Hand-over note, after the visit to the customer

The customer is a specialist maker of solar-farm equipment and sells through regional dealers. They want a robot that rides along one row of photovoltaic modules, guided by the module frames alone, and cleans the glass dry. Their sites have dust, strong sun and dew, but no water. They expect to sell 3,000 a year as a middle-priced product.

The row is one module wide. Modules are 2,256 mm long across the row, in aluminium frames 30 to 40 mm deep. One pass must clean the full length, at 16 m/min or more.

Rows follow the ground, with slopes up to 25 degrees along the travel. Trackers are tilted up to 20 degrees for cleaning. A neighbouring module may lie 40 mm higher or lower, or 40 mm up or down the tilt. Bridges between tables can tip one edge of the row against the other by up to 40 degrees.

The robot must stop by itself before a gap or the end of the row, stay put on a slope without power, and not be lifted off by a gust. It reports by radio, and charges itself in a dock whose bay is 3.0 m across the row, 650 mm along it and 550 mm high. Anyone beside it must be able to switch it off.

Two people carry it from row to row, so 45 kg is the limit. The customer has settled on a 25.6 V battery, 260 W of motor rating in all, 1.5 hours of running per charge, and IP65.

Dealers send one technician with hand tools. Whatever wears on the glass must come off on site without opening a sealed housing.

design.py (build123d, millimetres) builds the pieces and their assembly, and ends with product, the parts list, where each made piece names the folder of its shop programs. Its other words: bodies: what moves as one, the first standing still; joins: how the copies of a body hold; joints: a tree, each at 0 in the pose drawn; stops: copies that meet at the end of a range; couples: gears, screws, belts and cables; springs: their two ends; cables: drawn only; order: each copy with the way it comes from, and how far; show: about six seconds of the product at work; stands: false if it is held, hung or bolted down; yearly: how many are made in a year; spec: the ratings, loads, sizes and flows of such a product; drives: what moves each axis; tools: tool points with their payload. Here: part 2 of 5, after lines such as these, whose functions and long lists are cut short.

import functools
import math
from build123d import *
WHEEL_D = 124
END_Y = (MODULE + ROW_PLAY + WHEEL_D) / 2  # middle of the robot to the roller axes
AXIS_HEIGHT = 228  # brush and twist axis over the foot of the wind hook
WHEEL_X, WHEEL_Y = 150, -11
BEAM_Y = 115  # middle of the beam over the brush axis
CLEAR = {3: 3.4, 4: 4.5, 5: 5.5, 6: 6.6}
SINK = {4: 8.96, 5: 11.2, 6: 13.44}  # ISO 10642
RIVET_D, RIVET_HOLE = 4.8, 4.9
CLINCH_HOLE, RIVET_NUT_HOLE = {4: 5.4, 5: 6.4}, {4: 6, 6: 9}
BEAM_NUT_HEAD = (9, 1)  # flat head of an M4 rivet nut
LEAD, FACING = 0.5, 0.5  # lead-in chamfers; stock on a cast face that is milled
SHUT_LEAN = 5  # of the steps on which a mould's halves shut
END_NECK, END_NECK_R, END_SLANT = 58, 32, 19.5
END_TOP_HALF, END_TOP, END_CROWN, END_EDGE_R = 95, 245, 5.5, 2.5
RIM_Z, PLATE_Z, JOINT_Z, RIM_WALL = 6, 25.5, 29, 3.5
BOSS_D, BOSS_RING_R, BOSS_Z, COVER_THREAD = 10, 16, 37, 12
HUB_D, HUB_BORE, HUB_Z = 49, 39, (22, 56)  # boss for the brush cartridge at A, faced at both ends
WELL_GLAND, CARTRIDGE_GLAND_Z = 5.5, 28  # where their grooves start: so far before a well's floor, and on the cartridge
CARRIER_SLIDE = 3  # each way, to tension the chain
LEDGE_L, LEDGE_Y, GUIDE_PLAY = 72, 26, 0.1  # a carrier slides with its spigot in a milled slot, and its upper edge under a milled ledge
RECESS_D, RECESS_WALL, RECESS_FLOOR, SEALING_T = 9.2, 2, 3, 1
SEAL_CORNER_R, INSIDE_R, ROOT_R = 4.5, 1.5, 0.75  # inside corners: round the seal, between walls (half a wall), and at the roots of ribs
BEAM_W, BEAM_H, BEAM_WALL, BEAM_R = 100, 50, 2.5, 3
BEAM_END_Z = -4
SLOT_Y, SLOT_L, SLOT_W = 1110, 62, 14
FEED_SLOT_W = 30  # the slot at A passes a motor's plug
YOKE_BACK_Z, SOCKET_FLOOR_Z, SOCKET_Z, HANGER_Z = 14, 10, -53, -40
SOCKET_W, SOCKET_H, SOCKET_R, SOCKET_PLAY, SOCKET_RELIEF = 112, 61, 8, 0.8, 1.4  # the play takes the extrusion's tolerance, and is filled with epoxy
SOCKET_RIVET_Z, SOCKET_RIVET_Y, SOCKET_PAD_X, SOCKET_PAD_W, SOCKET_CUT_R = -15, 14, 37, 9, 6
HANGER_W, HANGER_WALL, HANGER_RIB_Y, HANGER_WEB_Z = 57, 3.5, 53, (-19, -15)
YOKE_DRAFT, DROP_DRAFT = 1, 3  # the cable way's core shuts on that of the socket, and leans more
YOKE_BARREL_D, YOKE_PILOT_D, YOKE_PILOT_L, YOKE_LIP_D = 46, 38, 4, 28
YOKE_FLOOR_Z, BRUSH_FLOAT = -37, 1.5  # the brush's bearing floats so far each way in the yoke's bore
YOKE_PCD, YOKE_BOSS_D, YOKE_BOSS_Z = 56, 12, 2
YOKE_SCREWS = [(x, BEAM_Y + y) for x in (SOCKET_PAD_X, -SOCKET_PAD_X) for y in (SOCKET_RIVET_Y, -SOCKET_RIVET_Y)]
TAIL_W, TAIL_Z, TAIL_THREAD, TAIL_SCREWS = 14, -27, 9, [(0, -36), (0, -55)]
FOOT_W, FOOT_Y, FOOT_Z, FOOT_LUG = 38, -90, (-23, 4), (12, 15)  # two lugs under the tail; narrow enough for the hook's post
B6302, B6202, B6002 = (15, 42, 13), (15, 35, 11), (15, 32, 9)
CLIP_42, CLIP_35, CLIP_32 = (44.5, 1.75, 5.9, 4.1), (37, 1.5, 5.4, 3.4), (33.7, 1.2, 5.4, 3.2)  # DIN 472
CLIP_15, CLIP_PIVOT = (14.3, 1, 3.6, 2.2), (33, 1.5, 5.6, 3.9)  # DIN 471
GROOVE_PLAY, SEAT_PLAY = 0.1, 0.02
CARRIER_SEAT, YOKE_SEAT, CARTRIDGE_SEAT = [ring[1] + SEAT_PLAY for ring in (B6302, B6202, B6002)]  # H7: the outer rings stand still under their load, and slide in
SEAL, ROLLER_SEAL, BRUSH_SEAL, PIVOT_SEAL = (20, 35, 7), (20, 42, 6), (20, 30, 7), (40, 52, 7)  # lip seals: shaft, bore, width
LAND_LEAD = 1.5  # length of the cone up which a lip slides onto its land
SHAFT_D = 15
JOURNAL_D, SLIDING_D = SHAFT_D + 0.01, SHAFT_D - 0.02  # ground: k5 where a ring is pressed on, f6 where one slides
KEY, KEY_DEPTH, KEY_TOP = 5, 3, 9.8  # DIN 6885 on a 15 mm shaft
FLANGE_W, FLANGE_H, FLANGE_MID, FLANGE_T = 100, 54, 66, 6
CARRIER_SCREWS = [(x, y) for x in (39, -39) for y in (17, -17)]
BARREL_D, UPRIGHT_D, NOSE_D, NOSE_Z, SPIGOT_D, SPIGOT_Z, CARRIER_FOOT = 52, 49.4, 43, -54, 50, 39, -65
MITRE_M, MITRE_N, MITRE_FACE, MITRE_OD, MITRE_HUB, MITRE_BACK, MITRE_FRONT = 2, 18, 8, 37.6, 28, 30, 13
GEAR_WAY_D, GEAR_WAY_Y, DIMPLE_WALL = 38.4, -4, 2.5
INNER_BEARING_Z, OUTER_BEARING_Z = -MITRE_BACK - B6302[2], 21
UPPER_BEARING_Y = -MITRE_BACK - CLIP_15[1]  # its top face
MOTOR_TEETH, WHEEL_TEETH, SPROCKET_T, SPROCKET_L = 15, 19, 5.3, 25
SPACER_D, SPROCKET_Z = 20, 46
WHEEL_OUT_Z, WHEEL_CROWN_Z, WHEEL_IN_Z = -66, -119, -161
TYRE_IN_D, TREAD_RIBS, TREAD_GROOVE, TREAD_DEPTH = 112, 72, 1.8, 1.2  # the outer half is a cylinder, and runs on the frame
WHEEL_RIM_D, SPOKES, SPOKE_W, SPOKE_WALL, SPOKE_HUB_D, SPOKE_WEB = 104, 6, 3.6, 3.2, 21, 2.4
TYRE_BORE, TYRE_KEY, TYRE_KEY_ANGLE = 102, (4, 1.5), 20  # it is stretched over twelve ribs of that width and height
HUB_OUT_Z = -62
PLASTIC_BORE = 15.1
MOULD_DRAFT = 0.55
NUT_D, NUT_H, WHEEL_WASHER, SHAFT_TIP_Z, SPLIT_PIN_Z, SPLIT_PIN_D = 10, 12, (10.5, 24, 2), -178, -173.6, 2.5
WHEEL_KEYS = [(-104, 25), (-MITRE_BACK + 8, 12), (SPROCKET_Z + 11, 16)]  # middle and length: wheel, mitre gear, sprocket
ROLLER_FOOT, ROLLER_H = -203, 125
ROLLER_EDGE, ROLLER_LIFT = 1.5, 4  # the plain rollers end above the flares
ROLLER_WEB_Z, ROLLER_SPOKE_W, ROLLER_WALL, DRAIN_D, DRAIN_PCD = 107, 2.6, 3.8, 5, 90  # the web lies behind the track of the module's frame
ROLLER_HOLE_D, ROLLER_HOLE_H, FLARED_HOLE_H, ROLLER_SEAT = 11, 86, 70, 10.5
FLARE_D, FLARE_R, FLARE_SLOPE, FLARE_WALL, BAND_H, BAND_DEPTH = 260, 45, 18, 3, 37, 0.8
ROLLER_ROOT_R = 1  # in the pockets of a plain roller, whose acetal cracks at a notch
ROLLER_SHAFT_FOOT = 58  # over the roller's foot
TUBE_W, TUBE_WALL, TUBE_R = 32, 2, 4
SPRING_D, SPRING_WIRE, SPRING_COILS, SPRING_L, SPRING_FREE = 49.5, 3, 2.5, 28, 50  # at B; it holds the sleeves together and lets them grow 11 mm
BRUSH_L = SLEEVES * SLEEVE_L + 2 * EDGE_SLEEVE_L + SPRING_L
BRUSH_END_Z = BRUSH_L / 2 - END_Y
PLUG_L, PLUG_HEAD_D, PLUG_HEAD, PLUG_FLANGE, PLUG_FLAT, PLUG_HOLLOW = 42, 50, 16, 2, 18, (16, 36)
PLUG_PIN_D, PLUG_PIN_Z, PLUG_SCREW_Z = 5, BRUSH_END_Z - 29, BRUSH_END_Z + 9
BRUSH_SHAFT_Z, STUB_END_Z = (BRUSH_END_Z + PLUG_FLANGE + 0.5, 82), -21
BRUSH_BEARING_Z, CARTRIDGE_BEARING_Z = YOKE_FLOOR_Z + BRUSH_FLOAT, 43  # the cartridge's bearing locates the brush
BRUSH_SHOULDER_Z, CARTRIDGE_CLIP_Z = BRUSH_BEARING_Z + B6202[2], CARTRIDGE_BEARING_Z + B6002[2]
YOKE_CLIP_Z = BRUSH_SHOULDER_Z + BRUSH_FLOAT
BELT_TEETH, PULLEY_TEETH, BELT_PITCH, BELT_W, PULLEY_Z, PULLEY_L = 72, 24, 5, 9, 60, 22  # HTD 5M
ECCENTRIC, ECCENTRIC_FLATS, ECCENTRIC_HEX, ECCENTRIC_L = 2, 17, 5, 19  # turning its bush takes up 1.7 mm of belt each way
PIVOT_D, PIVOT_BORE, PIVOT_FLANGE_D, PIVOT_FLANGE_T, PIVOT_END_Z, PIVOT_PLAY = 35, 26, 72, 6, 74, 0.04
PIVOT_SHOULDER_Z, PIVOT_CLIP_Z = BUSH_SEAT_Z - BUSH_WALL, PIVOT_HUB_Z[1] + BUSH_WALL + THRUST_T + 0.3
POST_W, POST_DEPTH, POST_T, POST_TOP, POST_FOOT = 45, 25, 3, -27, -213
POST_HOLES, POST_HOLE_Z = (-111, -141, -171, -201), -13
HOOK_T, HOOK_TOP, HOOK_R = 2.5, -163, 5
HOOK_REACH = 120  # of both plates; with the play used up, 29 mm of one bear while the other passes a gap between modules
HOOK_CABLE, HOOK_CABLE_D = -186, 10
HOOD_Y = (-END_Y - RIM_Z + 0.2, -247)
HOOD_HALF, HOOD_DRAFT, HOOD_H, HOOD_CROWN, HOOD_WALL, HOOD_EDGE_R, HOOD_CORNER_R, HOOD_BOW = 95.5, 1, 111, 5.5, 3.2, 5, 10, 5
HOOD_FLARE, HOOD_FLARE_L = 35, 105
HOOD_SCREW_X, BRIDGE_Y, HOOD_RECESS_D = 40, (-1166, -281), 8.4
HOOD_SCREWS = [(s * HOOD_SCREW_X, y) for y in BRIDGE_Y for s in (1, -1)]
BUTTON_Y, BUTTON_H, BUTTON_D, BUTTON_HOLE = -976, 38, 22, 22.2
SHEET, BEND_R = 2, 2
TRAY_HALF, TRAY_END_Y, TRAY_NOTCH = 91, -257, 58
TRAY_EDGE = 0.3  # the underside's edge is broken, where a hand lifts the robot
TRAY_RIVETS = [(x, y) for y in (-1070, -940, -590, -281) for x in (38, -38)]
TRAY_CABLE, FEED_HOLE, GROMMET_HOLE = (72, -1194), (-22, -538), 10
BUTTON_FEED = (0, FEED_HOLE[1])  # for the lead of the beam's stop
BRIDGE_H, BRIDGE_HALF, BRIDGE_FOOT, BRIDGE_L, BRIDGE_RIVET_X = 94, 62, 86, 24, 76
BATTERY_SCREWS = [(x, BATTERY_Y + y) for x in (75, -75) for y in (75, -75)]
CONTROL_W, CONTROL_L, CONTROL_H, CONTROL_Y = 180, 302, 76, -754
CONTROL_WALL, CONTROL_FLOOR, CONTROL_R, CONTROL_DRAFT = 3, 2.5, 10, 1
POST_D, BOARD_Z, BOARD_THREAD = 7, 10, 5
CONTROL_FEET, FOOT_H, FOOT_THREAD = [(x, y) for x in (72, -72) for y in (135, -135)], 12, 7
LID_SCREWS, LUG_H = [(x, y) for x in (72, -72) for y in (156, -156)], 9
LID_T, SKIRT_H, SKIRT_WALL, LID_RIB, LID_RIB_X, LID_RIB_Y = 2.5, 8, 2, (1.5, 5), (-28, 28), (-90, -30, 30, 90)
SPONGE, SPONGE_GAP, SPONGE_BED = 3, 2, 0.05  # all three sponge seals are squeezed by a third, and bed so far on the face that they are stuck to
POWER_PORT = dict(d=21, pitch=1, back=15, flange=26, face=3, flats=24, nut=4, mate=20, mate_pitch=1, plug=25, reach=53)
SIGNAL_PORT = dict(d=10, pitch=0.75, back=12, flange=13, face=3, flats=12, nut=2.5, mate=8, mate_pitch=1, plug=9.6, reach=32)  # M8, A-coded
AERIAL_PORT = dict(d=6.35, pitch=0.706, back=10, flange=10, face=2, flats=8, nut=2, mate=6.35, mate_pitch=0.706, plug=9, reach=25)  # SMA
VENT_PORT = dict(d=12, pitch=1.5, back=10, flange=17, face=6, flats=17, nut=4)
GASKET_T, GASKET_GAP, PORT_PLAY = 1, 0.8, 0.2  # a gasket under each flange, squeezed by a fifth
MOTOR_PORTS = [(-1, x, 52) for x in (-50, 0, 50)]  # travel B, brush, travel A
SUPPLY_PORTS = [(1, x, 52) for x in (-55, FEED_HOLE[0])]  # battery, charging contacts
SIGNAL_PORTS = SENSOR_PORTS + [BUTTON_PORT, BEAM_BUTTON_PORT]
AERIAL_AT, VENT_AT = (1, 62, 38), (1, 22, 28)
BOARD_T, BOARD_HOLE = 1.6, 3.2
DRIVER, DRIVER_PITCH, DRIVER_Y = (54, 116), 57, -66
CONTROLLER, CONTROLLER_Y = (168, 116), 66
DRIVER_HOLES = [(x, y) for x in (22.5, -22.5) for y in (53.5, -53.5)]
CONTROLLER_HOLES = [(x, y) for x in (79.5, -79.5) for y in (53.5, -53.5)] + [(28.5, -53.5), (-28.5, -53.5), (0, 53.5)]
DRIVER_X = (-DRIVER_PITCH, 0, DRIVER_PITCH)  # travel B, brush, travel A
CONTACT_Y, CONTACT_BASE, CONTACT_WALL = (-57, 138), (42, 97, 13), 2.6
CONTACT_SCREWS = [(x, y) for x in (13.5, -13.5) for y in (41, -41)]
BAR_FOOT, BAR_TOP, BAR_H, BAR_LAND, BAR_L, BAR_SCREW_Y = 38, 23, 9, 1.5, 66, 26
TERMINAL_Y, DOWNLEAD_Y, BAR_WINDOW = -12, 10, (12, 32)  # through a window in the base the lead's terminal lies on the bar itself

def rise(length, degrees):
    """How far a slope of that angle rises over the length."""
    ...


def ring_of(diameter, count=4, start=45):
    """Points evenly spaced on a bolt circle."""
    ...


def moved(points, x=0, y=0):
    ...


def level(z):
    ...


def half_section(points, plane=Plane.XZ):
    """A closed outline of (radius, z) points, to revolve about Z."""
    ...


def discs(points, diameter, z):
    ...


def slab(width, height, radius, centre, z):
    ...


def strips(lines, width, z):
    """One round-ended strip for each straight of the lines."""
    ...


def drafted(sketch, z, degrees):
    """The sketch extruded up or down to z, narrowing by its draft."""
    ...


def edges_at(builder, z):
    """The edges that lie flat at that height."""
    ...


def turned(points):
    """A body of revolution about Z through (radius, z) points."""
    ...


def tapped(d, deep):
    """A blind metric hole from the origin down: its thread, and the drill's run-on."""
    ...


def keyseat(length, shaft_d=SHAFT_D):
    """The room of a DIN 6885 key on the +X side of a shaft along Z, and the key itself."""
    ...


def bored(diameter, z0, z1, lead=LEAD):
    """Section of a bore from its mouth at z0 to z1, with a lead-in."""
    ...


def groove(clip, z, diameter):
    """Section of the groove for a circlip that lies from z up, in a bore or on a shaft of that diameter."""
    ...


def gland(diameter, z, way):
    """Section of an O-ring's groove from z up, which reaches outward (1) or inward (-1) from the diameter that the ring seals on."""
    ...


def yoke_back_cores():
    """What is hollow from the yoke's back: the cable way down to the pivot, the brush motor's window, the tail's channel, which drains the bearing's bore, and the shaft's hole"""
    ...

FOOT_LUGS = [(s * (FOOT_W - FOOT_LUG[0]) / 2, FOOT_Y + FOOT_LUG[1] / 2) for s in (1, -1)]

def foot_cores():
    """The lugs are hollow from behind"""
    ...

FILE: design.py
@functools.cache
def yoke_casting():
    under, pocket_w = BEAM_Y - SOCKET_H / 2, (HANGER_W - 3 * HANGER_WALL) / 2 - 0.5
    mouth_w, mouth_h = BEAM_W + 2 * SOCKET_RELIEF, BEAM_H + 2 * SOCKET_RELIEF
    with BuildPart() as yoke:
        add(drafted(slab(HANGER_W, under - 6, 5, (0, under / 2 + 7), YOKE_BACK_Z), HANGER_Z, YOKE_DRAFT))
        for s in (1, -1):
            for low, high in ((14, HANGER_RIB_Y - 1.5), (HANGER_RIB_Y + 1.5, under - 1)):
                add(drafted(slab(pocket_w, high - low, 3, (s * (pocket_w + 3) / 2, (low + high) / 2), HANGER_Z), HANGER_WEB_Z[0], 2), mode=Mode.SUBTRACT)
            add(drafted(discs([(s * 18.2, 20.2)], 10.2, HANGER_WEB_Z[0]), YOKE_BOSS_Z, 2), mode=Mode.SUBTRACT)  # behind the flange's upper screws
        add(drafted(slab(SOCKET_W, SOCKET_H, SOCKET_R, (0, BEAM_Y), YOKE_BACK_Z), SOCKET_Z, YOKE_DRAFT))
        add(drafted(discs([(0, 0)], YOKE_BARREL_D, YOKE_BACK_Z), HANGER_Z, YOKE_DRAFT))
        add(drafted(strips(list(zip(ring_of(YOKE_PCD), ring_of(YOKE_LIP_D))), YOKE_BOSS_D + 0.5, YOKE_BACK_Z), YOKE_BOSS_Z, 2))
        add(drafted(strips([[(0, 0), TAIL_SCREWS[1]]], TAIL_W, YOKE_BACK_Z), TAIL_Z, YOKE_DRAFT))
        add(drafted(slab(FOOT_W, TAIL_SCREWS[1][1] - FOOT_Y, 2, (0, (TAIL_SCREWS[1][1] + FOOT_Y) / 2), FOOT_Z[1]), FOOT_Z[1] - HANGER_WALL, YOKE_DRAFT))
        with BuildPart():  # behind the foot the tail's end is drafted the other way, as far as the step in the parting
            add(drafted(discs(TAIL_SCREWS[1:], TAIL_W + 0.6, FOOT_Z[1]), YOKE_BACK_Z, YOKE_DRAFT))
            split(bisect_by=Plane((*TAIL_SCREWS[1], FOOT_Z[1]), z_dir=(0, -1, rise(1, SHUT_LEAN))))
        for at in FOOT_LUGS:
            add(drafted(slab(*FOOT_LUG, 2, at, FOOT_Z[1]), FOOT_Z[0], YOKE_DRAFT))
        add(drafted(slab(mouth_w, mouth_h, BEAM_R + 1, (0, BEAM_Y), SOCKET_Z), SOCKET_FLOOR_Z, 0.8), mode=Mode.SUBTRACT)
        # pads in the socket, which are milled to the beam's size
        with BuildPart():
            pads = [[(-mouth_w, BEAM_Y + y), (mouth_w, BEAM_Y + y)] for y in (SOCKET_RIVET_Y, -SOCKET_RIVET_Y)] + [[(x, BEAM_Y - mouth_h), (x, BEAM_Y + mouth_h)] for x in (SOCKET_PAD_X, -SOCKET_PAD_X)]
            add(drafted(strips(pads, SOCKET_PAD_W + 1, SOCKET_FLOOR_Z), SOCKET_Z, YOKE_DRAFT))
            extrude(slab(mouth_w + 1, mouth_h + 1, 1, (0, BEAM_Y), SOCKET_Z), amount=SOCKET_FLOOR_Z - SOCKET_Z, mode=Mode.INTERSECT)
            add(drafted(slab(BEAM_W + SOCKET_PLAY - 0.6, BEAM_H + SOCKET_PLAY - 0.6, 2, (0, BEAM_Y), SOCKET_Z), SOCKET_FLOOR_Z, 0.6), mode=Mode.SUBTRACT)
            add(drafted(slab(mouth_w + 2, mouth_h + 2, 5, (0, BEAM_Y), SOCKET_Z), SOCKET_Z + 7, 25), mode=Mode.SUBTRACT)
        # screw bosses, tied to the walls by ribs on which the beam ends
        add(drafted(discs(YOKE_SCREWS, YOKE_BOSS_D, SOCKET_FLOOR_Z), BEAM_END_Z, 2))
        ties = [[(math.copysign(BEAM_W / 2, x), y), (x, y), (x, BEAM_Y + math.copysign(BEAM_H / 2, y - BEAM_Y))] for x, y in YOKE_SCREWS]
        add(drafted(strips(ties, HANGER_WALL + 1, SOCKET_FLOOR_Z), BEAM_END_Z, 2))
        add(yoke_back_cores() + foot_cores(), mode=Mode.SUBTRACT)
    return yoke.part


def make_yoke():
    with BuildPart() as yoke:
        add(yoke_casting())
        extrude(slab(BEAM_W + SOCKET_PLAY, BEAM_H + SOCKET_PLAY, SOCKET_CUT_R, (0, BEAM_Y), SOCKET_Z), amount=BEAM_END_Z - SOCKET_Z, mode=Mode.SUBTRACT)
        revolve(bored(YOKE_PILOT_D, YOKE_BACK_Z, YOKE_BACK_Z - YOKE_PILOT_L), Axis.Z, mode=Mode.SUBTRACT)
        revolve(bored(YOKE_SEAT, YOKE_BACK_Z - YOKE_PILOT_L, YOKE_FLOOR_Z), Axis.Z, mode=Mode.SUBTRACT)
        revolve(half_section(groove(CLIP_35, YOKE_CLIP_Z, B6202[1])), Axis.Z, mode=Mode.SUBTRACT)
        extrude(discs(ring_of(YOKE_PCD), 6, YOKE_BACK_Z), amount=YOKE_BOSS_Z - YOKE_BACK_Z, mode=Mode.SUBTRACT)
        extrude(discs(YOKE_SCREWS, 6, BEAM_END_Z), amount=YOKE_BACK_Z - BEAM_END_Z, mode=Mode.SUBTRACT)
        extrude(discs(TAIL_SCREWS, 6, TAIL_Z), amount=TAIL_THREAD, mode=Mode.SUBTRACT)
        with BuildSketch(Plane.YZ):
            with Locations(*[(BEAM_Y + s * SOCKET_RIVET_Y, SOCKET_RIVET_Z) for s in (1, -1)]):
                Circle(RIVET_HOLE / 2)
        extrude(amount=SOCKET_W, both=True, mode=Mode.SUBTRACT)
    return yoke.part


SLEEVE_PILOT_D, SLEEVE_FOOT_Z, SLEEVE_FLANGE_Z = YOKE_PILOT_D - PIVOT_PLAY, YOKE_BACK_Z - YOKE_PILOT_L + LEAD, YOKE_BACK_Z + PIVOT_FLANGE_T


def flanged_sleeve(outside, inside):
    """A turned sleeve on the yoke's back: pilot, flange and four countersunk holes. outside and inside carry its section on"""
    pilot, rim, foot, top = SLEEVE_PILOT_D / 2, PIVOT_FLANGE_D / 2, SLEEVE_FOOT_Z, SLEEVE_FLANGE_Z
    with BuildPart() as sleeve:
        revolve(half_section([(pilot - LEAD, foot), (pilot, foot + LEAD), (pilot, YOKE_BACK_Z), (rim, YOKE_BACK_Z), (rim, top), *outside, *inside]), Axis.Z)
        with Locations(*[(x, y, top) for x, y in ring_of(YOKE_PCD)]):
            CounterSinkHole(CLEAR[6] / 2, SINK[6] / 2, PIVOT_FLANGE_T, 90)
    return sleeve.part


def make_pivot():
    """The lip seal runs on the land next to its flange."""
    r, land, bore, shoulder, foot, end = (PIVOT_D - PIVOT_PLAY) / 2, PIVOT_SEAL[0] / 2, PIVOT_BORE / 2, PIVOT_SHOULDER_Z, SLEEVE_FOOT_Z, PIVOT_END_Z
    with BuildPart() as pivot:
        add(flanged_sleeve([(land, SLEEVE_FLANGE_Z), (land, shoulder - LAND_LEAD), (land - LEAD, shoulder), (r, shoulder), (r, end - 1), (r - 1, end)],
                           [(bore + 1, end), (bore, end - 1), (bore, foot + 1), (bore + 1, foot)]))
        revolve(half_section(groove(CLIP_PIVOT, PIVOT_CLIP_Z, PIVOT_D)), Axis.Z, mode=Mode.SUBTRACT)
    return pivot.part


def make_brush_cartridge():
    """A lip seal shuts its foot, and an O-ring seals it in the case; at its far end the bearing lies between a shoulder and a circlip."""
    r, seat, seal, bore = (HUB_BORE - PIVOT_PLAY) / 2, CARTRIDGE_SEAT / 2, BRUSH_SEAL[1] / 2, PIVOT_BORE / 2
    foot, stop, floor, end = SLEEVE_FOOT_Z, SLEEVE_FOOT_Z + BRUSH_SEAL[2], CARTRIDGE_BEARING_Z, HUB_Z[1]
    with BuildPart() as cartridge:
        add(flanged_sleeve([(r, SLEEVE_FLANGE_Z), (r, end - 1), (r - 1, end)],
                           [(seat + LEAD, end), (seat, end - LEAD), (seat, floor), (bore, floor), (bore, stop), (seal, stop), (seal, foot + LEAD), (seal + LEAD, foot)]))
        revolve(half_section(groove(CLIP_32, CARTRIDGE_CLIP_Z, CARTRIDGE_SEAT)), Axis.Z, mode=Mode.SUBTRACT)
        revolve(half_section(gland(HUB_BORE, CARTRIDGE_GLAND_Z, -1)), Axis.Z, mode=Mode.SUBTRACT)
    return cartridge.part


# ======== Wheel carriers and their shafts

UPRIGHT = Plane((0, 0, 0), x_dir=(1, 0, 0), z_dir=(0, 1, 0))  # the roller's axis in a carrier
WHEEL_CLIP_Z = OUTER_BEARING_Z + B6302[2]
ROLLER_CLIP_Y = UPPER_BEARING_Y - 2 * B6302[2] - CLIP_42[1]


def carrier_dimples():
    """From below they take the bulk out of the corners between both barrels and the flange, and leave the O-ring's face whole"""
    x, z, tangent = UPRIGHT_D / 2 - DIMPLE_WALL, PLATE_Z - DIMPLE_WALL, UPRIGHT_D / math.sqrt(2)
    with BuildPart() as dimples:
        for y, less in ((-FLANGE_MID / 2, 0), (-SPIGOT_D / 4, 0.4)):
            with BuildSketch(UPRIGHT.offset(y)) as corner:
                Polygon((x, -z), (x, x - tangent), (tangent - z, -z), align=None)
                if less:
                    offset(amount=-less, kind=Kind.INTERSECTION)
                fillet(corner.vertices(), 1.4 - less)
        loft(ruled=True)
        Cylinder(SPIGOT_D / 2 - 1, 2 * PLATE_Z, mode=Mode.SUBTRACT)
        mirror(about=Plane.YZ)
    return dimples.solids()


@functools.cache
def carrier_casting():
    face, step, r = PLATE_Z - FLANGE_T, INNER_BEARING_Z - 4, UPRIGHT_D / 2
    with BuildPart() as carrier:
        revolve(half_section([(0, NOSE_Z), (NOSE_D / 2, NOSE_Z), (NOSE_D / 2 + 0.4, step - 2), (BARREL_D / 2 - 1.1, step + 1), (BARREL_D / 2, face), (SPIGOT_D / 2 + 0.4, PLATE_Z), (SPIGOT_D / 2 - 0.4, SPIGOT_Z), (0, SPIGOT_Z)]), Axis.Z)
        add(drafted(slab(FLANGE_W, FLANGE_H, 5, (0, 0), PLATE_Z), face, 3) + drafted(slab(FLANGE_MID, FLANGE_MID + FACING, 5, (0, FACING / 2), PLATE_Z), face, 3))
        add(drafted(strips([[(x - CARRIER_SLIDE, y), (x + CARRIER_SLIDE, y)] for x, y in CARRIER_SCREWS], CLEAR[6] + 0.6, face), PLATE_Z, 3), mode=Mode.SUBTRACT)
        # the roller's barrel, filled in to the flange so that it leaves the die
        with BuildSketch(Plane.XZ):
            with BuildLine():
                ThreePointArc((-r, 0), (0, -r), (r, 0))
                Polyline((r, 0), (r + 0.4, face + 1), (-r - 0.4, face + 1), (-r, 0))
            make_face()
        extrude(amount=FLANGE_MID / 2 - 1)
        with Locations(UPRIGHT):
            add(turned([(0, 1 - FLANGE_MID / 2), (r - 0.1, 1 - FLANGE_MID / 2), (r - 0.5, CARRIER_FOOT), (0, CARRIER_FOOT)]))
        add(carrier_dimples(), mode=Mode.SUBTRACT)
    return carrier.part


def make_wheel_carrier():
    seat = CARRIER_SEAT
    with BuildPart() as carrier:
        add(carrier_casting())
        with BuildSketch(level(PLATE_Z)):
            Circle(BARREL_D / 2)
            Circle((SPIGOT_D - GUIDE_PLAY) / 2, mode=Mode.SUBTRACT)
        extrude(amount=SPIGOT_Z - PLATE_Z, mode=Mode.SUBTRACT)
        split(bisect_by=UPRIGHT.offset(FLANGE_MID / 2), keep=Keep.BOTTOM)
        revolve(bored(seat, SPIGOT_Z, INNER_BEARING_Z), Axis.Z, mode=Mode.SUBTRACT)
        revolve(bored(SEAL[1], NOSE_Z, INNER_BEARING_Z), Axis.Z, mode=Mode.SUBTRACT)
        revolve(half_section(groove(CLIP_42, WHEEL_CLIP_Z, seat)), Axis.Z, mode=Mode.SUBTRACT)
        with Locations(UPRIGHT):
            add(turned([(0, CARRIER_FOOT), (seat / 2 + LEAD, CARRIER_FOOT), (seat / 2, CARRIER_FOOT + LEAD), (seat / 2, UPPER_BEARING_Y), (GEAR_WAY_D / 2, UPPER_BEARING_Y), (GEAR_WAY_D / 2, GEAR_WAY_Y), (0, GEAR_WAY_Y)]), mode=Mode.SUBTRACT)
            add(turned(groove(CLIP_42, ROLLER_CLIP_Y - GROOVE_PLAY, seat)), mode=Mode.SUBTRACT)
    return carrier.part


WHEEL_SHAFT_END, SHAFT_THREAD = SPROCKET_Z + SPROCKET_L - 1, 12
WHEEL_SEAT_Z, RELIEF_D, RELIEF_W = WHEEL_IN_Z, 7.7, 2


def make_wheel_shaft():
    """Only the inner bearing is pressed on; the outer one slides on, and the sprocket's screw clamps it"""
    r, journal, sliding, land, thread = SHAFT_D / 2, JOURNAL_D / 2, SLIDING_D / 2, SEAL[0] / 2, NUT_D / 2
    with BuildPart() as shaft:
        revolve(half_section([(0, SHAFT_TIP_Z), (thread - 1, SHAFT_TIP_Z), (thread, SHAFT_TIP_Z + 1), (thread, WHEEL_SEAT_Z - RELIEF_W), (RELIEF_D / 2, WHEEL_SEAT_Z - RELIEF_W), (RELIEF_D / 2, WHEEL_SEAT_Z),
                              (r - LEAD, WHEEL_SEAT_Z), (r, WHEEL_SEAT_Z + LEAD), (r, HUB_OUT_Z), (land - LEAD, HUB_OUT_Z), (land, HUB_OUT_Z + LAND_LEAD), (land, INNER_BEARING_Z),
                              (journal, INNER_BEARING_Z), (journal, -MITRE_BACK), (sliding, -MITRE_BACK), (sliding, WHEEL_SHAFT_END - LEAD), (sliding - LEAD, WHEEL_SHAFT_END), (0, WHEEL_SHAFT_END)]), Axis.Z)
        with Locations((0, 0, WHEEL_SHAFT_END)):
            add(tapped(6, SHAFT_THREAD), mode=Mode.SUBTRACT)
        for z, length in WHEEL_KEYS:
            with Locations((0, 0, z)):
                add(keyseat(length), mode=Mode.SUBTRACT)
        with Locations(Location((0, 0, SPLIT_PIN_Z), (0, 90, 0))):
            Cylinder(SPLIT_PIN_D / 2, 2 * NUT_D, mode=Mode.SUBTRACT)
    return shaft.part


ROLLER_BASE = ROLLER_FOOT - WHEEL_Y  # the rollers' foot, from the wheel axis
ROLLER_COLLAR = (UPPER_BEARING_Y - 2 * B6302[2], ROLLER_BASE + ROLLER_H)
ROLLER_SHAFT_END, ROLLER_SHAFT_TOP = ROLLER_BASE + ROLLER_SHAFT_FOOT + 1, -MITRE_FRONT - 1

def make_roller_shaft():
    """One shaft for both kinds of roller: a tapped cross hole for each. The barrel's lip seal runs on its collar"""
    r, journal, sliding, collar, foot = SHAFT_D / 2, JOURNAL_D / 2, SLIDING_D / 2, ROLLER_SEAL[0] / 2, ROLLER_SHAFT_END
    with BuildPart() as shaft:
        revolve(half_section([(0, foot), (r - LEAD, foot), (r, foot + LEAD), (r, ROLLER_COLLAR[1]), (collar - LEAD, ROLLER_COLLAR[1]), (collar, ROLLER_COLLAR[1] + LAND_LEAD),
                              (collar, ROLLER_COLLAR[0]), (journal, ROLLER_COLLAR[0]), (journal, UPPER_BEARING_Y), (sliding, UPPER_BEARING_Y),
                              (sliding, ROLLER_SHAFT_TOP - LEAD), (sliding - LEAD, ROLLER_SHAFT_TOP), (0, ROLLER_SHAFT_TOP)]), Axis.Z)
        revolve(half_section(groove(CLIP_15, UPPER_BEARING_Y, SHAFT_D)), Axis.Z, mode=Mode.SUBTRACT)
        with Locations((0, 0, WHEEL_KEYS[1][0])):
            add(keyseat(WHEEL_KEYS[1][1]), mode=Mode.SUBTRACT)
        with Locations(*[Location((0, 0, ROLLER_BASE + h), (90, 0, 0)) for h in (ROLLER_HOLE_H, FLARED_HOLE_H)]):
            Cylinder(5 / 2, 2 * SHAFT_D, mode=Mode.SUBTRACT)
    return shaft.part


SPACER_BORE = SHAFT_D + 0.2
SPACERS = {"gear": OUTER_BEARING_Z + MITRE_FRONT, "long": OUTER_BEARING_Z + MITRE_BACK, "sprocket": SPROCKET_Z - WHEEL_CLIP_Z}


def spacer(length):
    with BuildPart() as sleeve:
        with BuildSketch():
            Circle(SPACER_D / 2)
            Circle(SPACER_BORE / 2, mode=Mode.SUBTRACT)
        extrude(amount=length)
    return sleeve.part


def make_gear_spacer():
    return spacer(SPACERS["gear"])


def make_long_spacer():
    return spacer(SPACERS["long"])


def make_sprocket_spacer():
    return spacer(SPACERS["sprocket"])


# ======== Wheels and rollers


def spoke_pockets(rim_d, face_z, web_z, spoke=SPOKE_W, wall=SPOKE_WALL, keyway=False, root=0):
    """The pockets between the spokes, from a face to the web; they leave a wall round a keyway. root rounds their floors, and with them their corners."""
    with BuildSketch(level(face_z)) as pockets:
        Circle(rim_d / 2 - wall)
        Circle(SPOKE_HUB_D / 2, mode=Mode.SUBTRACT)
        with PolarLocations(0, SPOKES // 2, angular_range=180):
            Rectangle(rim_d, spoke, mode=Mode.SUBTRACT)
        if keyway:
            with Locations((PLASTIC_BORE / 2, 0)):
                Circle(KEY / 2 + SPOKE_WEB, mode=Mode.SUBTRACT)
        fillet(pockets.vertices(), 1 + 0.6 * root)
    with BuildPart() as hollows:
        add(drafted(pockets.sketch, web_z, MOULD_DRAFT))
        if root:
            fillet(edges_at(hollows, web_z), root)
    return hollows.solids()


def rim_line(diameter, low, widest, high):
    """A moulded rim as (radius, z) points: it narrows by its draft both ways from the parting."""
    return [(diameter / 2 - rise(abs(z - widest), MOULD_DRAFT), z) for z in (low, widest, high)]


def tread_grooves(a, b, depth, start=0.0, draft=0.0):
    """Grooves that run from a to b on a tread, both as (radius, z), and widen by their draft."""
    with BuildPart() as cutter:
        for r, z in (a, b):
            root = TREAD_GROOVE / 4 + rise(z - a[1], draft)
            with BuildSketch(level(z)):
                Polygon((r - depth, -root), (r + depth, -root - TREAD_GROOVE / 2), (r + depth, root + TREAD_GROOVE / 2), (r - depth, root), align=None)
        loft(ruled=True)
    return [cutter.part.rotate(Axis.Z, (k + start) * 360 / TREAD_RIBS) for k in range(TREAD_RIBS)]


WHEEL_RIM = rim_line(WHEEL_RIM_D, WHEEL_IN_Z, WHEEL_CROWN_Z, WHEEL_OUT_Z)


def cored_bore(mouth_z, end_z):
    """What a mould's pin leaves of a shaft's bore, with the lead-in; it is drilled to size."""
    way, r = math.copysign(1, end_z - mouth_z), PLASTIC_BORE / 2
    return turned([(0, mouth_z), (r + LEAD, mouth_z), (r - 0.1, mouth_z + way * (LEAD + 0.1)), (r - 0.1 - rise(abs(end_z - mouth_z), MOULD_DRAFT), end_z), (0, end_z)])


def drilled(moulding):
    with BuildPart() as piece:
        add(moulding)
        Hole(PLASTIC_BORE / 2)
    return piece.part


def tyre_keys(draft):
    """Ribs on the rim drive the tyre. Those of each half end at the crown, in grooves that end there too, and so hold it both ways"""
    wide, high = TYRE_KEY
    top, root, keys = WHEEL_RIM_D / 2 + high, WHEEL_RIM_D / 2 - 2, []
    for end, start in ((WHEEL_IN_Z, TYRE_KEY_ANGLE), (WHEEL_OUT_Z, -TYRE_KEY_ANGLE)):
        with BuildSketch(level(WHEEL_CROWN_Z)) as ribs:
            with PolarLocations((top + root) / 2, SPOKES, start):
                Rectangle(top - root, wide)
        keys += drafted(ribs.sketch, end, draft)
    return keys


@functools.cache
def hub_moulding():
    floor = WHEEL_CROWN_Z + SPOKE_WEB / 2
    widening = 2 * rise(HUB_OUT_Z - floor, MOULD_DRAFT)
    with BuildPart() as hub:
        revolve(half_section([(0, WHEEL_IN_Z), *WHEEL_RIM, (0, WHEEL_OUT_Z)]), Axis.Z)
        add(tyre_keys(MOULD_DRAFT))
        add(drafted(discs([(0, 0)], SPOKE_HUB_D - 0.2, WHEEL_OUT_Z), HUB_OUT_Z, 3))
        add(spoke_pockets(2 * WHEEL_RIM[0][0], WHEEL_IN_Z, WHEEL_CROWN_Z - SPOKE_WEB / 2), mode=Mode.SUBTRACT)
        add(spoke_pockets(2 * WHEEL_RIM[2][0], WHEEL_OUT_Z, floor, keyway=True), mode=Mode.SUBTRACT)
        add([cored_bore(z, WHEEL_CROWN_Z) for z in (HUB_OUT_Z, WHEEL_IN_Z)], mode=Mode.SUBTRACT)
        # the keyway lies under a spoke, and narrows to the key's width at its floor
        add(drafted(slab(KEY_TOP + widening / 2, KEY + widening, 0.7, (KEY_TOP / 2 + widening / 4, 0), HUB_OUT_Z), floor, MOULD_DRAFT), mode=Mode.SUBTRACT)
    return hub.part


def make_wheel_hub():
    return drilled(hub_moulding())


def make_tyre():
    """Its bore is drawn as moulded, smaller than the rim."""
    inner, crown, outer = (TYRE_IN_D / 2, WHEEL_IN_Z), (WHEEL_D / 2, WHEEL_CROWN_Z), (WHEEL_D / 2, WHEEL_OUT_Z)
    with BuildPart() as tyre:
        revolve(half_section([(TYRE_BORE / 2, WHEEL_IN_Z), (TYRE_BORE / 2, WHEEL_OUT_Z), outer, crown, inner]), Axis.Z)
        add(tread_grooves(crown, outer, TREAD_DEPTH) + tread_grooves(inner, crown, TREAD_DEPTH, 0.5), mode=Mode.SUBTRACT)
        add(tyre_keys(0), mode=Mode.SUBTRACT)
    return tyre.part


def cross_hole(height, reach=WHEEL_D):
    """The way of a roller's cross screw: room for its head up to the hub, and for its shank through it."""
    tip, head = -SPOKE_HUB_D / 2 - 4, lambda z: (ROLLER_HOLE_D / 2 + rise(z - WHEEL_D / 2, MOULD_DRAFT), z)
    pin = turned([(0, tip), (CLEAR[5] / 2 - 0.2, tip), (CLEAR[5] / 2 + 0.1, ROLLER_SEAT), head(ROLLER_SEAT), head(reach), (0, reach)])
    return Location((0, 0, height), (90, 0, 0)) * pin


HUB_FOOT = ROLLER_SHAFT_FOOT - SPOKE_WEB  # where a roller's hub and spokes end
DRAINS = ring_of(DRAIN_PCD, SPOKES, 180 / SPOKES)


def roller_hollows(body, hole_height, root=0):
    """Pockets over and under a roller's web, its drains, the bore and the screw's way; body gives (radius, z) of the outside."""
    under = ROLLER_WEB_Z - SPOKE_WEB
    pockets = [pocket for face, web in ((ROLLER_H, ROLLER_WEB_Z), (HUB_FOOT, under)) for pocket in spoke_pockets(2 * body(face)[0], face, web, ROLLER_SPOKE_W, ROLLER_WALL, root=root)]
    return [*pockets, *drafted(discs(DRAINS, DRAIN_D, ROLLER_WEB_Z), under, 2), cored_bore(ROLLER_H, HUB_FOOT), cross_hole(hole_height)]


@functools.cache
def plain_moulding():
    """Hard and slippery, so that it slides on a frame that steps instead of climbing it."""
    body = lambda z: (WHEEL_D / 2 - rise(z - ROLLER_WEB_Z, MOULD_DRAFT), z)
    with BuildPart() as roller:
        revolve(half_section([(0, ROLLER_LIFT), body(ROLLER_LIFT), body(ROLLER_H), (0, ROLLER_H)]), Axis.Z)
        fillet(roller.edges().group_by(Axis.Z)[-1], ROLLER_EDGE)
        skirt = [(body(z)[0] - wall, z) for z, wall in ((ROLLER_LIFT, FLARE_WALL), (HUB_FOOT, ROLLER_WALL))]  # it thickens into the rim without a step
        revolve(half_section([(0, ROLLER_LIFT), *skirt, (0, HUB_FOOT)]), Axis.Z, mode=Mode.SUBTRACT)
        add(roller_hollows(body, ROLLER_HOLE_H, ROLLER_ROOT_R), mode=Mode.SUBTRACT)
    return roller.part


def make_plain_roller():
    return drilled(plain_moulding())


@functools.cache
def flared_moulding():
    waist, slope = (WHEEL_D / 2, ROLLER_SHAFT_FOOT), math.radians(FLARE_SLOPE)
    body = lambda z: (waist[0] - rise(z - waist[1], MOULD_DRAFT), z)
    on_arc = lambda radius, a: (waist[0] + FLARE_R - radius * math.cos(a), waist[1] - radius * math.sin(a))
    end, under = math.pi / 2 - slope, FLARE_R + FLARE_WALL
    start = math.asin(SPOKE_WEB / under)
    top, bottom = on_arc(FLARE_R, end), on_arc(under, end)
    edge, lip = top[1] - rise(FLARE_D / 2 - top[0], FLARE_SLOPE), FLARE_D / 2 - FLARE_WALL
    with BuildPart() as roller:
        with BuildSketch(Plane.XZ):
            with BuildLine():
                Polyline(on_arc(under, start), (0, HUB_FOOT), (0, ROLLER_H), body(ROLLER_H), waist)
                ThreePointArc(waist, on_arc(FLARE_R, end / 2), top)
                Polyline(top, (FLARE_D / 2 - 0.3, edge), (FLARE_D / 2, 0), (lip + 0.3, 0), (lip, bottom[1] - rise(lip - bottom[0], FLARE_SLOPE)), bottom)
                ThreePointArc(bottom, on_arc(under, end / 2), on_arc(under, start))
            make_face()
        revolve(axis=Axis.Z)
        add(tread_grooves(body(ROLLER_H - BAND_H), body(ROLLER_H), BAND_DEPTH, draft=MOULD_DRAFT), mode=Mode.SUBTRACT)
        add(roller_hollows(body, FLARED_HOLE_H), mode=Mode.SUBTRACT)
    return roller.part


def make_flared_roller():
    return drilled(flared_moulding())


# ======== Brush core
# Each plug hangs on its shaft in an open slot: with two screws out the brush drops between the yokes, and both ends stay shut.

ACROSS = (0, 90, 0)  # turns a hole along Z into one along X
BRUSH_CLIP_Z = BRUSH_BEARING_Z - CLIP_15[1]
PULLEY_KEY = (PULLEY_Z + PULLEY_L / 2 - 1, 16)


def make_brush_tube():
    with BuildPart() as tube:
        with BuildSketch():
            RectangleRounded(TUBE_W, TUBE_W, TUBE_R)
            RectangleRounded(TUBE_W - 2 * TUBE_WALL, TUBE_W - 2 * TUBE_WALL, TUBE_R - TUBE_WALL, mode=Mode.SUBTRACT)
        extrude(amount=BRUSH_L / 2, both=True)
        with Locations(*[Location((0, 0, s * (END_Y + PLUG_PIN_Z)), ACROSS) for s in (1, -1)]):
            Cylinder(PLUG_PIN_D / 2, 2 * TUBE_W, mode=Mode.SUBTRACT)
    return tube.part


PLUG_D, PLUG_SLOT = TUBE_W - 2 * TUBE_WALL - 0.2, SHAFT_D + 0.05


def make_brush_plug():
    r, rim, foot, floor, top = PLUG_D / 2, PLUG_HEAD_D / 2, BRUSH_END_Z - PLUG_L, BRUSH_END_Z + PLUG_FLANGE, BRUSH_END_Z + PLUG_HEAD
    hollow, deep = PLUG_HOLLOW[0] / 2, foot + PLUG_HOLLOW[1]
    with BuildPart() as plug:
        revolve(half_section([(0, deep), (hollow, deep), (hollow, foot), (r - 1, foot), (r, foot + 1), (r, BRUSH_END_Z), (rim, BRUSH_END_Z), (rim, top - LEAD), (rim - LEAD, top), (0, top)]), Axis.Z)
        with BuildSketch(level(floor)):
            with Locations((-rim / 2, 0)):
                SlotCenterToCenter(rim, PLUG_SLOT)
            with Locations((PLUG_FLAT, 0)):
                Rectangle(rim, 2 * rim, align=(Align.MIN, Align.CENTER))
        extrude(amount=top - floor, mode=Mode.SUBTRACT)
        with Locations(Location((0, 0, PLUG_SCREW_Z), ACROSS)):
            Cylinder(CLEAR[6] / 2, PLUG_HEAD_D, mode=Mode.SUBTRACT)
        with Locations(Location((0, 0, PLUG_PIN_Z), ACROSS)):
            Cylinder(PLUG_PIN_D / 2, PLUG_HEAD_D, mode=Mode.SUBTRACT)
    return plug.part


def coupling_shaft(rest):
    """A tapped cross hole for the plug's screw, then the journal on which the yoke's bearing is pressed, between a circlip and a shoulder; rest carries the section on."""
    r, journal, foot = SLIDING_D / 2, JOURNAL_D / 2, BRUSH_SHAFT_Z[0]
    with BuildPart() as shaft:
        revolve(half_section([(0, foot), (r - LEAD, foot), (r, foot + LEAD), (r, BRUSH_BEARING_Z), (journal, BRUSH_BEARING_Z), (journal, BRUSH_SHOULDER_Z), (BRUSH_SEAL[0] / 2, BRUSH_SHOULDER_Z), *rest]), Axis.Z)
        revolve(half_section(groove(CLIP_15, BRUSH_CLIP_Z - GROOVE_PLAY, SHAFT_D)), Axis.Z, mode=Mode.SUBTRACT)
        with Locations(Location((0, 0, PLUG_SCREW_Z), ACROSS)):
            Cylinder(6 / 2, 2 * SHAFT_D, mode=Mode.SUBTRACT)
    return shaft.part


def make_brush_shaft():
    """The cartridge's seal runs on its thick middle, against whose far end the second bearing is pressed."""
    r, journal, land, shoulder, tip = SLIDING_D / 2, JOURNAL_D / 2, BRUSH_SEAL[0] / 2, CARTRIDGE_BEARING_Z, BRUSH_SHAFT_Z[1]
    with BuildPart() as shaft:
        add(coupling_shaft([(land, shoulder - LAND_LEAD), (land - LEAD, shoulder), (journal, shoulder), (journal, CARTRIDGE_CLIP_Z), (r, CARTRIDGE_CLIP_Z), (r, tip - LEAD), (r - LEAD, tip), (0, tip)]))
        revolve(half_section(groove(CLIP_15, CARTRIDGE_CLIP_Z, SHAFT_D)), Axis.Z, mode=Mode.SUBTRACT)
        with Locations((0, 0, PULLEY_KEY[0])):
            add(keyseat(PULLEY_KEY[1]), mode=Mode.SUBTRACT)
    return shaft.part


def make_brush_stub():
    collar = BRUSH_SEAL[0] / 2
    return coupling_shaft([(collar, STUB_END_Z - LEAD), (collar - LEAD, STUB_END_Z), (0, STUB_END_Z)])


def make_brush_spring():
    with BuildPart() as spring:
        with BuildSketch():
            Circle(SPRING_D / 2)
            Circle(SPRING_D / 2 - SPRING_WIRE, mode=Mode.SUBTRACT)
        extrude(amount=SPRING_L)
    return spring.part


ECCENTRIC_CLIP_Z = ECCENTRIC_HEX + B6202[2]


def make_idler_bush():
    """The idler's axle; a spanner turns it about its screw, which lies off centre."""
    r = SLIDING_D / 2
    with BuildPart() as bush:
        with BuildSketch():
            RegularPolygon(ECCENTRIC_FLATS / 2, 6, major_radius=False)
        extrude(amount=ECCENTRIC_HEX)
        revolve(half_section([(0, ECCENTRIC_HEX), (r, ECCENTRIC_HEX), (r, ECCENTRIC_L - LEAD), (r - LEAD, ECCENTRIC_L), (0, ECCENTRIC_L)]), Axis.Z)
        revolve(half_section(groove(CLIP_15, ECCENTRIC_CLIP_Z, SHAFT_D)), Axis.Z, mode=Mode.SUBTRACT)
        with Locations((0, ECCENTRIC)):
            Hole(CLEAR[6] / 2)
    return bush.part


# ======== Wind hook at A

POST_FRONT_Z = TAIL_Z - POST_T + POST_DEPTH


def bent_strip(points, thickness, radius, plane):
    """Section of a bent sheet whose middle follows the points, each a right-angled corner."""
    with BuildSketch(plane) as section:
        with BuildLine() as middle:
            FilletPolyline(*points, radius=radius + thickness / 2)
        trace(middle.line, line_width=thickness)
    return section.sketch


def make_hook_post():
    x, web = (POST_W - POST_T) / 2, TAIL_Z - POST_T / 2
    with BuildPart() as post:
        extrude(bent_strip([(-x, POST_FRONT_Z), (-x, web), (x, web), (x, POST_FRONT_Z)], POST_T, POST_T, Plane.XZ.offset(-POST_TOP)), amount=POST_TOP - POST_FOOT, dir=(0, -1, 0))
        extrude(discs(TAIL_SCREWS, CLEAR[6], TAIL_Z), amount=-POST_T, mode=Mode.SUBTRACT)
        with BuildSketch(Plane.YZ):
            with Locations(*[(y, POST_HOLE_Z) for y in POST_HOLES]):
                Circle(CLINCH_HOLE[5] / 2)
        extrude(amount=POST_W, both=True, mode=Mode.SUBTRACT)
        with BuildSketch(Plane.YZ):
            with Locations((HOOK_CABLE, POST_HOLE_Z)):
                Circle(HOOK_CABLE_D / 2)
        extrude(amount=POST_W, mode=Mode.SUBTRACT)
    return post.part


def hook_flat():
    """The outline of both hooks: x runs inboard from the post's open side, y up from its foot. The dock sensor's lead passes through the one under it."""
    with BuildSketch() as flat:
        Rectangle(HOOK_REACH, HOOK_TOP + AXIS_HEIGHT, align=Align.MIN)
        fillet(flat.vertices(), HOOK_R)
        with Locations(*[(POST_FRONT_Z - POST_HOLE_Z, y + AXIS_HEIGHT) for y in POST_HOLES[2:]]):
            Circle(CLEAR[5] / 2, mode=Mode.SUBTRACT)
        with Locations((POST_FRONT_Z - POST_HOLE_Z, HOOK_CABLE + AXIS_HEIGHT)):
            Circle(HOOK_CABLE_D / 2, mode=Mode.SUBTRACT)
    return flat.sketch


def make_hook_plate():
    with BuildPart() as plate:
        extrude(hook_flat(), amount=HOOK_T)
    return plate.part


# ======== Hood, tray and contacts: z = 0 is the beam's top


def hood_plan(z, wall):
    """The hood's outline at height z; toward end A it flares out to the housing's slanting sides."""
    half = HOOD_HALF - wall - rise(z, HOOD_DRAFT)
    flare = max(HOOD_FLARE - rise(z, END_SLANT - HOOD_DRAFT), 0.6) - (wall / 3 if z < 1 else 0)
    near, far = HOOD_Y[0], HOOD_Y[1] - wall - rise(z, HOOD_DRAFT)
    with BuildSketch(level(z)) as plan:
        with BuildLine():
            for s in (1, -1):
                TangentArc((s * half, near + HOOD_FLARE_L), (s * (half + flare), near), tangent=(0, -1))
                Line((s * half, near + HOOD_FLARE_L), (s * half, far - HOOD_BOW))
            Line((half + flare, near), (-half - flare, near))
            ThreePointArc((half, far - HOOD_BOW), (0, far), (-half, far - HOOD_BOW))
        make_face()
        fillet(plan.vertices().filter_by(lambda v: abs(v.Y - far + HOOD_BOW) < 1e-4), HOOD_CORNER_R - wall)
    return plan.sketch


def hood_body(wall=0.0):
    crown_r = (END_TOP_HALF**2 + HOOD_CROWN**2) / (2 * HOOD_CROWN)
    with BuildPart() as body:
        loft([hood_plan(0, wall), hood_plan(HOOD_H + 1, wall)], ruled=True)
        with Locations((0, sum(HOOD_Y) / 2, HOOD_H - crown_r)):
            Cylinder(crown_r - wall, 2 * (HOOD_Y[1] - HOOD_Y[0]), rotation=(90, 0, 0), mode=Mode.INTERSECT)
        roof = body.faces().sort_by(Axis.Z)[-1]
        fillet(roof.edges().filter_by(lambda e: e.center().Y > HOOD_Y[0] + 1), HOOD_EDGE_R - wall)
    return body.part


@functools.cache
def hood_moulding():
    seat = SHEET + BRIDGE_H
    with BuildPart() as hood:
        add(hood_body())
        with BuildPart(mode=Mode.SUBTRACT) as room:
            add(hood_body(HOOD_WALL))
            add(drafted(discs(HOOD_SCREWS, HOOD_RECESS_D + 5, HOOD_H), seat, 1), mode=Mode.SUBTRACT)
            fillet(room.edges(Select.NEW), INSIDE_R)  # the roots of the screw tubes
        add(drafted(discs(HOOD_SCREWS, HOOD_RECESS_D, HOOD_H), seat + RECESS_FLOOR, 1), mode=Mode.SUBTRACT)
        extrude(discs(HOOD_SCREWS, CLEAR[4], seat), amount=RECESS_FLOOR, mode=Mode.SUBTRACT)
    return hood.part


def button_seat():
    return Plane((HOOD_HALF - rise(BUTTON_H, HOOD_DRAFT), BUTTON_Y, BUTTON_H), x_dir=(0, 1, 0), z_dir=(1, 0, rise(1, HOOD_DRAFT)))


def make_hood():
    with BuildPart() as hood:
        add(hood_moulding())
        with Locations(button_seat()):
            Cylinder(BUTTON_HOLE / 2, 4 * HOOD_WALL, mode=Mode.SUBTRACT)
    return hood.part


BRIDGE_RIVETS = [(s * BRIDGE_RIVET_X, y) for y in BRIDGE_Y for s in (1, -1)]


def tray_floor():
    """The floor under the hood, with ears that follow the hood's flare"""
    near, tangent, socket = HOOD_Y[0] + 3, HOOD_Y[0] + HOOD_FLARE_L, -END_Y - SOCKET_Z + 2
    with BuildSketch() as floor:
        with BuildLine():
            for s in (1, -1):
                TangentArc((s * TRAY_HALF, tangent), (s * (TRAY_HALF + HOOD_FLARE - 4), near), tangent=(0, -1))
                Polyline((s * (TRAY_HALF + HOOD_FLARE - 4), near), (s * TRAY_NOTCH, near), (s * TRAY_NOTCH, socket), (0, socket))
                Polyline((s * TRAY_HALF, tangent), (s * TRAY_HALF, TRAY_END_Y - 6), (s * (TRAY_HALF - 6), TRAY_END_Y), (0, TRAY_END_Y))
        make_face()
        with Locations((0, -SLOT_Y)):
            SlotOverall(SLOT_L, FEED_SLOT_W, mode=Mode.SUBTRACT)
        for points, d in ((TRAY_RIVETS + BRIDGE_RIVETS, RIVET_HOLE), (moved(CONTROL_FEET, 0, CONTROL_Y), CLEAR[4]), (BATTERY_SCREWS, CLINCH_HOLE[5]), ([TRAY_CABLE, FEED_HOLE, BUTTON_FEED], GROMMET_HOLE)):
            with Locations(*points):
                Circle(d / 2, mode=Mode.SUBTRACT)
    return floor.sketch


def make_tray():
    with BuildPart() as tray:
        extrude(tray_floor(), amount=SHEET)
        chamfer(tray.faces().sort_by(Axis.Z)[0].outer_wire().edges(), TRAY_EDGE)
    return tray.part


def make_hood_bridge():
    x, low, high = BRIDGE_HALF - SHEET / 2, SHEET / 2, BRIDGE_H - SHEET / 2
    with BuildPart() as bridge:
        extrude(bent_strip([(-BRIDGE_FOOT, low), (-x, low), (-x, high), (x, high), (x, low), (BRIDGE_FOOT, low)], SHEET, BEND_R, Plane.XZ), amount=BRIDGE_L / 2, both=True)
        extrude(discs([(s * BRIDGE_RIVET_X, 0) for s in (1, -1)], RIVET_HOLE, 0), amount=SHEET, mode=Mode.SUBTRACT)
        extrude(discs([(s * HOOD_SCREW_X, 0) for s in (1, -1)], CLINCH_HOLE[4], BRIDGE_H), amount=-SHEET, mode=Mode.SUBTRACT)
    return bridge.part


CONTACT_SEAT, CONTACT_ROOF = 3.5, 3.2  # under the heads of the base's screws, and of the bar's
BAR_SCREWS, TERMINAL_SCREW = [(0, BAR_SCREW_Y), (0, -BAR_SCREW_Y)], (0, TERMINAL_Y)  # the first two only hold the bar; the third clamps nothing but metal


def bar_window(z):
    """In the base's roof, round the terminal and the start of its lead"""
    wide, long = BAR_WINDOW
    return slab(wide, long, 4, (0, TERMINAL_Y + (long - wide) / 2), z)


def make_contact_base():
    width, length, high = CONTACT_BASE
    with BuildPart() as base:
        add(drafted(slab(width, length, 2, (0, 0), 0), high, 1))
        with BuildSketch(mode=Mode.PRIVATE) as core:  # cored from below, between the screws' bosses
            Rectangle(width - 2 * CONTACT_WALL, length - 2 * CONTACT_WALL)
            with Locations(*[(x + math.copysign(4, x), y + math.copysign(4, y)) for x, y in CONTACT_SCREWS]):
                RectangleRounded(20, 20, 6, mode=Mode.SUBTRACT)
            fillet(core.vertices().filter_by(lambda v: min(width / 2 - abs(v.X), length / 2 - abs(v.Y)) < CONTACT_WALL + 0.1), 2)
        add(drafted(core.sketch, high - CONTACT_ROOF, 1), mode=Mode.SUBTRACT)
        fillet(edges_at(base, high - CONTACT_ROOF), INSIDE_R)
        add(drafted(discs(CONTACT_SCREWS, 7.8, high), CONTACT_SEAT, 1), mode=Mode.SUBTRACT)
        add(drafted(discs(CONTACT_SCREWS, BEAM_NUT_HEAD[0] + 0.8, 0), BEAM_NUT_HEAD[1], 2), mode=Mode.SUBTRACT)  # for the rivet nuts' heads
        extrude(discs(CONTACT_SCREWS + BAR_SCREWS, CLEAR[4], 0), amount=high, mode=Mode.SUBTRACT)
        add(drafted(bar_window(high - CONTACT_ROOF), high, 1), mode=Mode.SUBTRACT)
    return base.part


BAR_SECTION = [(-BAR_FOOT / 2, 0), (BAR_FOOT / 2, 0), (BAR_FOOT / 2, BAR_LAND), (BAR_TOP / 2, BAR_H), (-BAR_TOP / 2, BAR_H), (-BAR_FOOT / 2, BAR_LAND)]
BAR_THREAD = 5.2


def make_contact_bar():
    """Its flanks are ramps, up which the dock's brushes slide."""
    with BuildPart() as bar:
        extrude(half_section(BAR_SECTION), amount=BAR_L / 2, both=True)
        with Locations(*[Location((x, y, 0), (180, 0, 0)) for x, y in [*BAR_SCREWS, TERMINAL_SCREW]]):
            add(tapped(4, BAR_THREAD), mode=Mode.SUBTRACT)
    return bar.part


# ======== Control box and boards

BOARD_POSTS = [at for x in DRIVER_X for at in moved(DRIVER_HOLES, x, DRIVER_Y)] + moved(CONTROLLER_HOLES, 0, CONTROLLER_Y)
PORTS = [(POWER_PORT, MOTOR_PORTS + SUPPLY_PORTS), (SIGNAL_PORT, SIGNAL_PORTS), (AERIAL_PORT, [AERIAL_AT]), (VENT_PORT, [VENT_AT])]


def control_outline(inset, z):
    return slab(CONTROL_W - 2 * inset, CONTROL_L - 2 * inset, CONTROL_R - inset, (0, 0), z)


def port_seat(wall, x, z):
    """On the outside of an end wall, facing out."""
    return Plane((x, wall * (CONTROL_L / 2 - rise(CONTROL_H - z, CONTROL_DRAFT)), z), x_dir=(1, 0, 0), z_dir=(0, wall, -rise(1, CONTROL_DRAFT))).location


def lid_ears(z):
    return strips([[(x, y), (x, math.copysign(CONTROL_L / 2 - 2, y))] for x, y in LID_SCREWS], BOSS_D, z)


@functools.cache
def control_casting():
    with BuildPart() as tub:
        add(drafted(control_outline(0, CONTROL_H), 0, CONTROL_DRAFT))
        add(drafted(lid_ears(CONTROL_H), CONTROL_H - LUG_H, 2))
        add(drafted(control_outline(CONTROL_WALL, CONTROL_H), CONTROL_FLOOR, CONTROL_DRAFT), mode=Mode.SUBTRACT)
        add(drafted(discs(BOARD_POSTS, POST_D + 0.6, CONTROL_FLOOR), BOARD_Z, 2.5))
        add(drafted(discs(CONTROL_FEET, BOSS_D, CONTROL_FLOOR), FOOT_H, 2.5))
    return tub.part


def make_control_box():
    with BuildPart() as tub:
        add(control_casting())
        with Locations(*[(x, y, BOARD_Z) for x, y in BOARD_POSTS]):
            add(tapped(3, BOARD_THREAD), mode=Mode.SUBTRACT)
        with Locations(*[Location((x, y, 0), (180, 0, 0)) for x, y in CONTROL_FEET]):
            add(tapped(4, FOOT_THREAD), mode=Mode.SUBTRACT)
        extrude(discs(LID_SCREWS, 4, CONTROL_H), amount=-LUG_H, mode=Mode.SUBTRACT)
        for port, places in PORTS:
            with Locations(*[port_seat(*place) for place in places]):
                Cylinder((port["d"] + PORT_PLAY) / 2, 4 * CONTROL_WALL, mode=Mode.SUBTRACT)
    return tub.part


def make_control_lid():
    """Its skirt carries the seal into the box, and its screws lie outside the seal; z = 0 is the box's rim."""
    skirt = CONTROL_WALL + SPONGE_GAP
    x, y = CONTROL_W / 2 - skirt - SKIRT_WALL / 2, CONTROL_L / 2 - skirt - SKIRT_WALL / 2
    with BuildPart() as lid:
        add(drafted(control_outline(0, 0), LID_T, 2) + drafted(lid_ears(0), LID_T, 2))
        with BuildPart():
            add(drafted(control_outline(skirt, 0), -SKIRT_H, CONTROL_DRAFT))
            add(drafted(control_outline(skirt + SKIRT_WALL - 0.2, -SKIRT_H), 0, 2), mode=Mode.SUBTRACT)
        add(drafted(strips([[(at, -y), (at, y)] for at in LID_RIB_X] + [[(-x, at), (x, at)] for at in LID_RIB_Y], LID_RIB[0], 0), -LID_RIB[1], 1.5))
        extrude(discs(LID_SCREWS, CLEAR[4], 0), amount=LID_T, mode=Mode.SUBTRACT)
    return lid.part


def bare_board(size, holes):
    with BuildPart() as board:
        with BuildSketch():
            Rectangle(*size)
            with Locations(*holes):
                Circle(BOARD_HOLE / 2, mode=Mode.SUBTRACT)
        extrude(amount=BOARD_T)
    return board.part


def make_controller_board():
    return bare_board(CONTROLLER, CONTROLLER_HOLES)


def make_driver_board():
    return bare_board(DRIVER, DRIVER_HOLES)


# ======== Bought parts

CASTLE_FLATS, RIVET_NUT_HEAD, RIVET_NUT_THREAD, BEAM_NUT_THREAD = 16, 0.6, (-4.7, -11.2), (-4.2, -11)


def screw(d, length, head, socket):
    """A screw that bears on z = 0: its head as (radius, z) points from the shank on, its hexagon socket as (across flats, depth)."""
    top = head[-1][1]
    with BuildPart() as part:
        revolve(half_section([(0, -length), (0.39 * d, -length), (d / 2, 0.11 * d - length), *head, (0, top)]), Axis.Z)
        with BuildSketch(level(top)):
            RegularPolygon(socket[0] / 2, 6, major_radius=False)
        extrude(amount=-socket[1], mode=Mode.SUBTRACT)
    return part.part

def make_cap_screw(d, length):  # ISO 4762
    r = {4: 7, 5: 8.5, 6: 10}[d] / 2
    return screw(d, length, [(d / 2, 0), (r, 0), (r, 0.9 * d), (r - 0.1 * d, d)], (d - 1, 0.55 * d))


def make_sunk_screw(d, length):  # ISO 10642
    return screw(d, length, [(d / 2, (d - SINK[d]) / 2), (SINK[d] / 2, 0)], ({4: 2.5, 5: 3, 6: 4}[d], 0.44 * d))


def make_button_screw(d, length):  # ISO 7380
    return screw(d, length, [(d / 2, 0), (0.95 * d, 0), (0.95 * d, 0.08 * d), (0.84 * d, 0.25 * d), (0.4 * d, 0.55 * d)], ({3: 2, 4: 2.5, 5: 3}[d], 0.33 * d))


def make_set_screw(d, length):  # ISO 4026
    return screw(d, length, [(d / 2, 0)], (d / 2, 0.4 * length))


def make_washer(bore, outside, thickness):
    return turned([(bore / 2, 0), (outside / 2, 0), (outside / 2, thickness), (bore / 2, thickness)])


def make_nut(d, flats, high):
    corner = flats / math.sqrt(3)
    with BuildPart() as nut:
        with BuildSketch():
            RegularPolygon(flats / 2, 6, major_radius=False)
        extrude(amount=high)
        revolve(half_section([(d / 2, 0), (flats / 2, 0), (corner + 0.2, flats / 18), (corner + 0.2, high - flats / 18), (flats / 2, high), (d / 2, high)]), Axis.Z, mode=Mode.INTERSECT)
    return nut.part


def make_castle_nut():  # DIN 935; a slot lies along Y
    with BuildPart() as nut:
        add(make_nut(NUT_D, CASTLE_FLATS, NUT_H))
        with BuildSketch(level(NUT_H)):
            with PolarLocations(0, 3, 30, 180):
                Rectangle(2 * CASTLE_FLATS, 2.8)
        extrude(amount=-4, mode=Mode.SUBTRACT)
    return nut.part


def make_rivet_nut():
    """As set, with a reduced head."""
    r, under = RIVET_NUT_HOLE[6] / 2, -BEAM_WALL
    return turned([(3.6, RIVET_NUT_HEAD), (5, RIVET_NUT_HEAD), (5, 0), (r, 0), (r, under), (6, under), (6, under - 1.6), (r, under - 1.6), (r, RIVET_NUT_THREAD[1]), (3, RIVET_NUT_THREAD[1]),
                   (3, RIVET_NUT_THREAD[0]), (3.6, RIVET_NUT_THREAD[0])])


def make_beam_nut():
    """As set, with a flat head and a closed end."""
    r, rim, high, under = RIVET_NUT_HOLE[4] / 2, BEAM_NUT_HEAD[0] / 2, BEAM_NUT_HEAD[1], -BEAM_WALL
    start, end = BEAM_NUT_THREAD
    return turned([(2.35, high), (rim, high), (rim, 0), (r, 0), (r, under), (4, under), (4, under - 1.3), (r, under - 1.3), (r, end - 1), (0, end - 1), (0, end), (2, end), (2, start), (2.35, start)])


def make_spring_pin():  # ISO 8752
    with BuildPart() as pin:
        Cylinder(PLUG_PIN_D / 2, TUBE_W, align=(Align.CENTER, Align.CENTER, Align.MAX))
        chamfer(pin.edges().filter_by(GeomType.CIRCLE), LEAD)
        Hole(PLUG_PIN_D / 2 - 1)
        Box(PLUG_PIN_D, 0.6, 2 * TUBE_W, align=(Align.MIN, Align.CENTER, Align.CENTER), mode=Mode.SUBTRACT)
    return pin.part
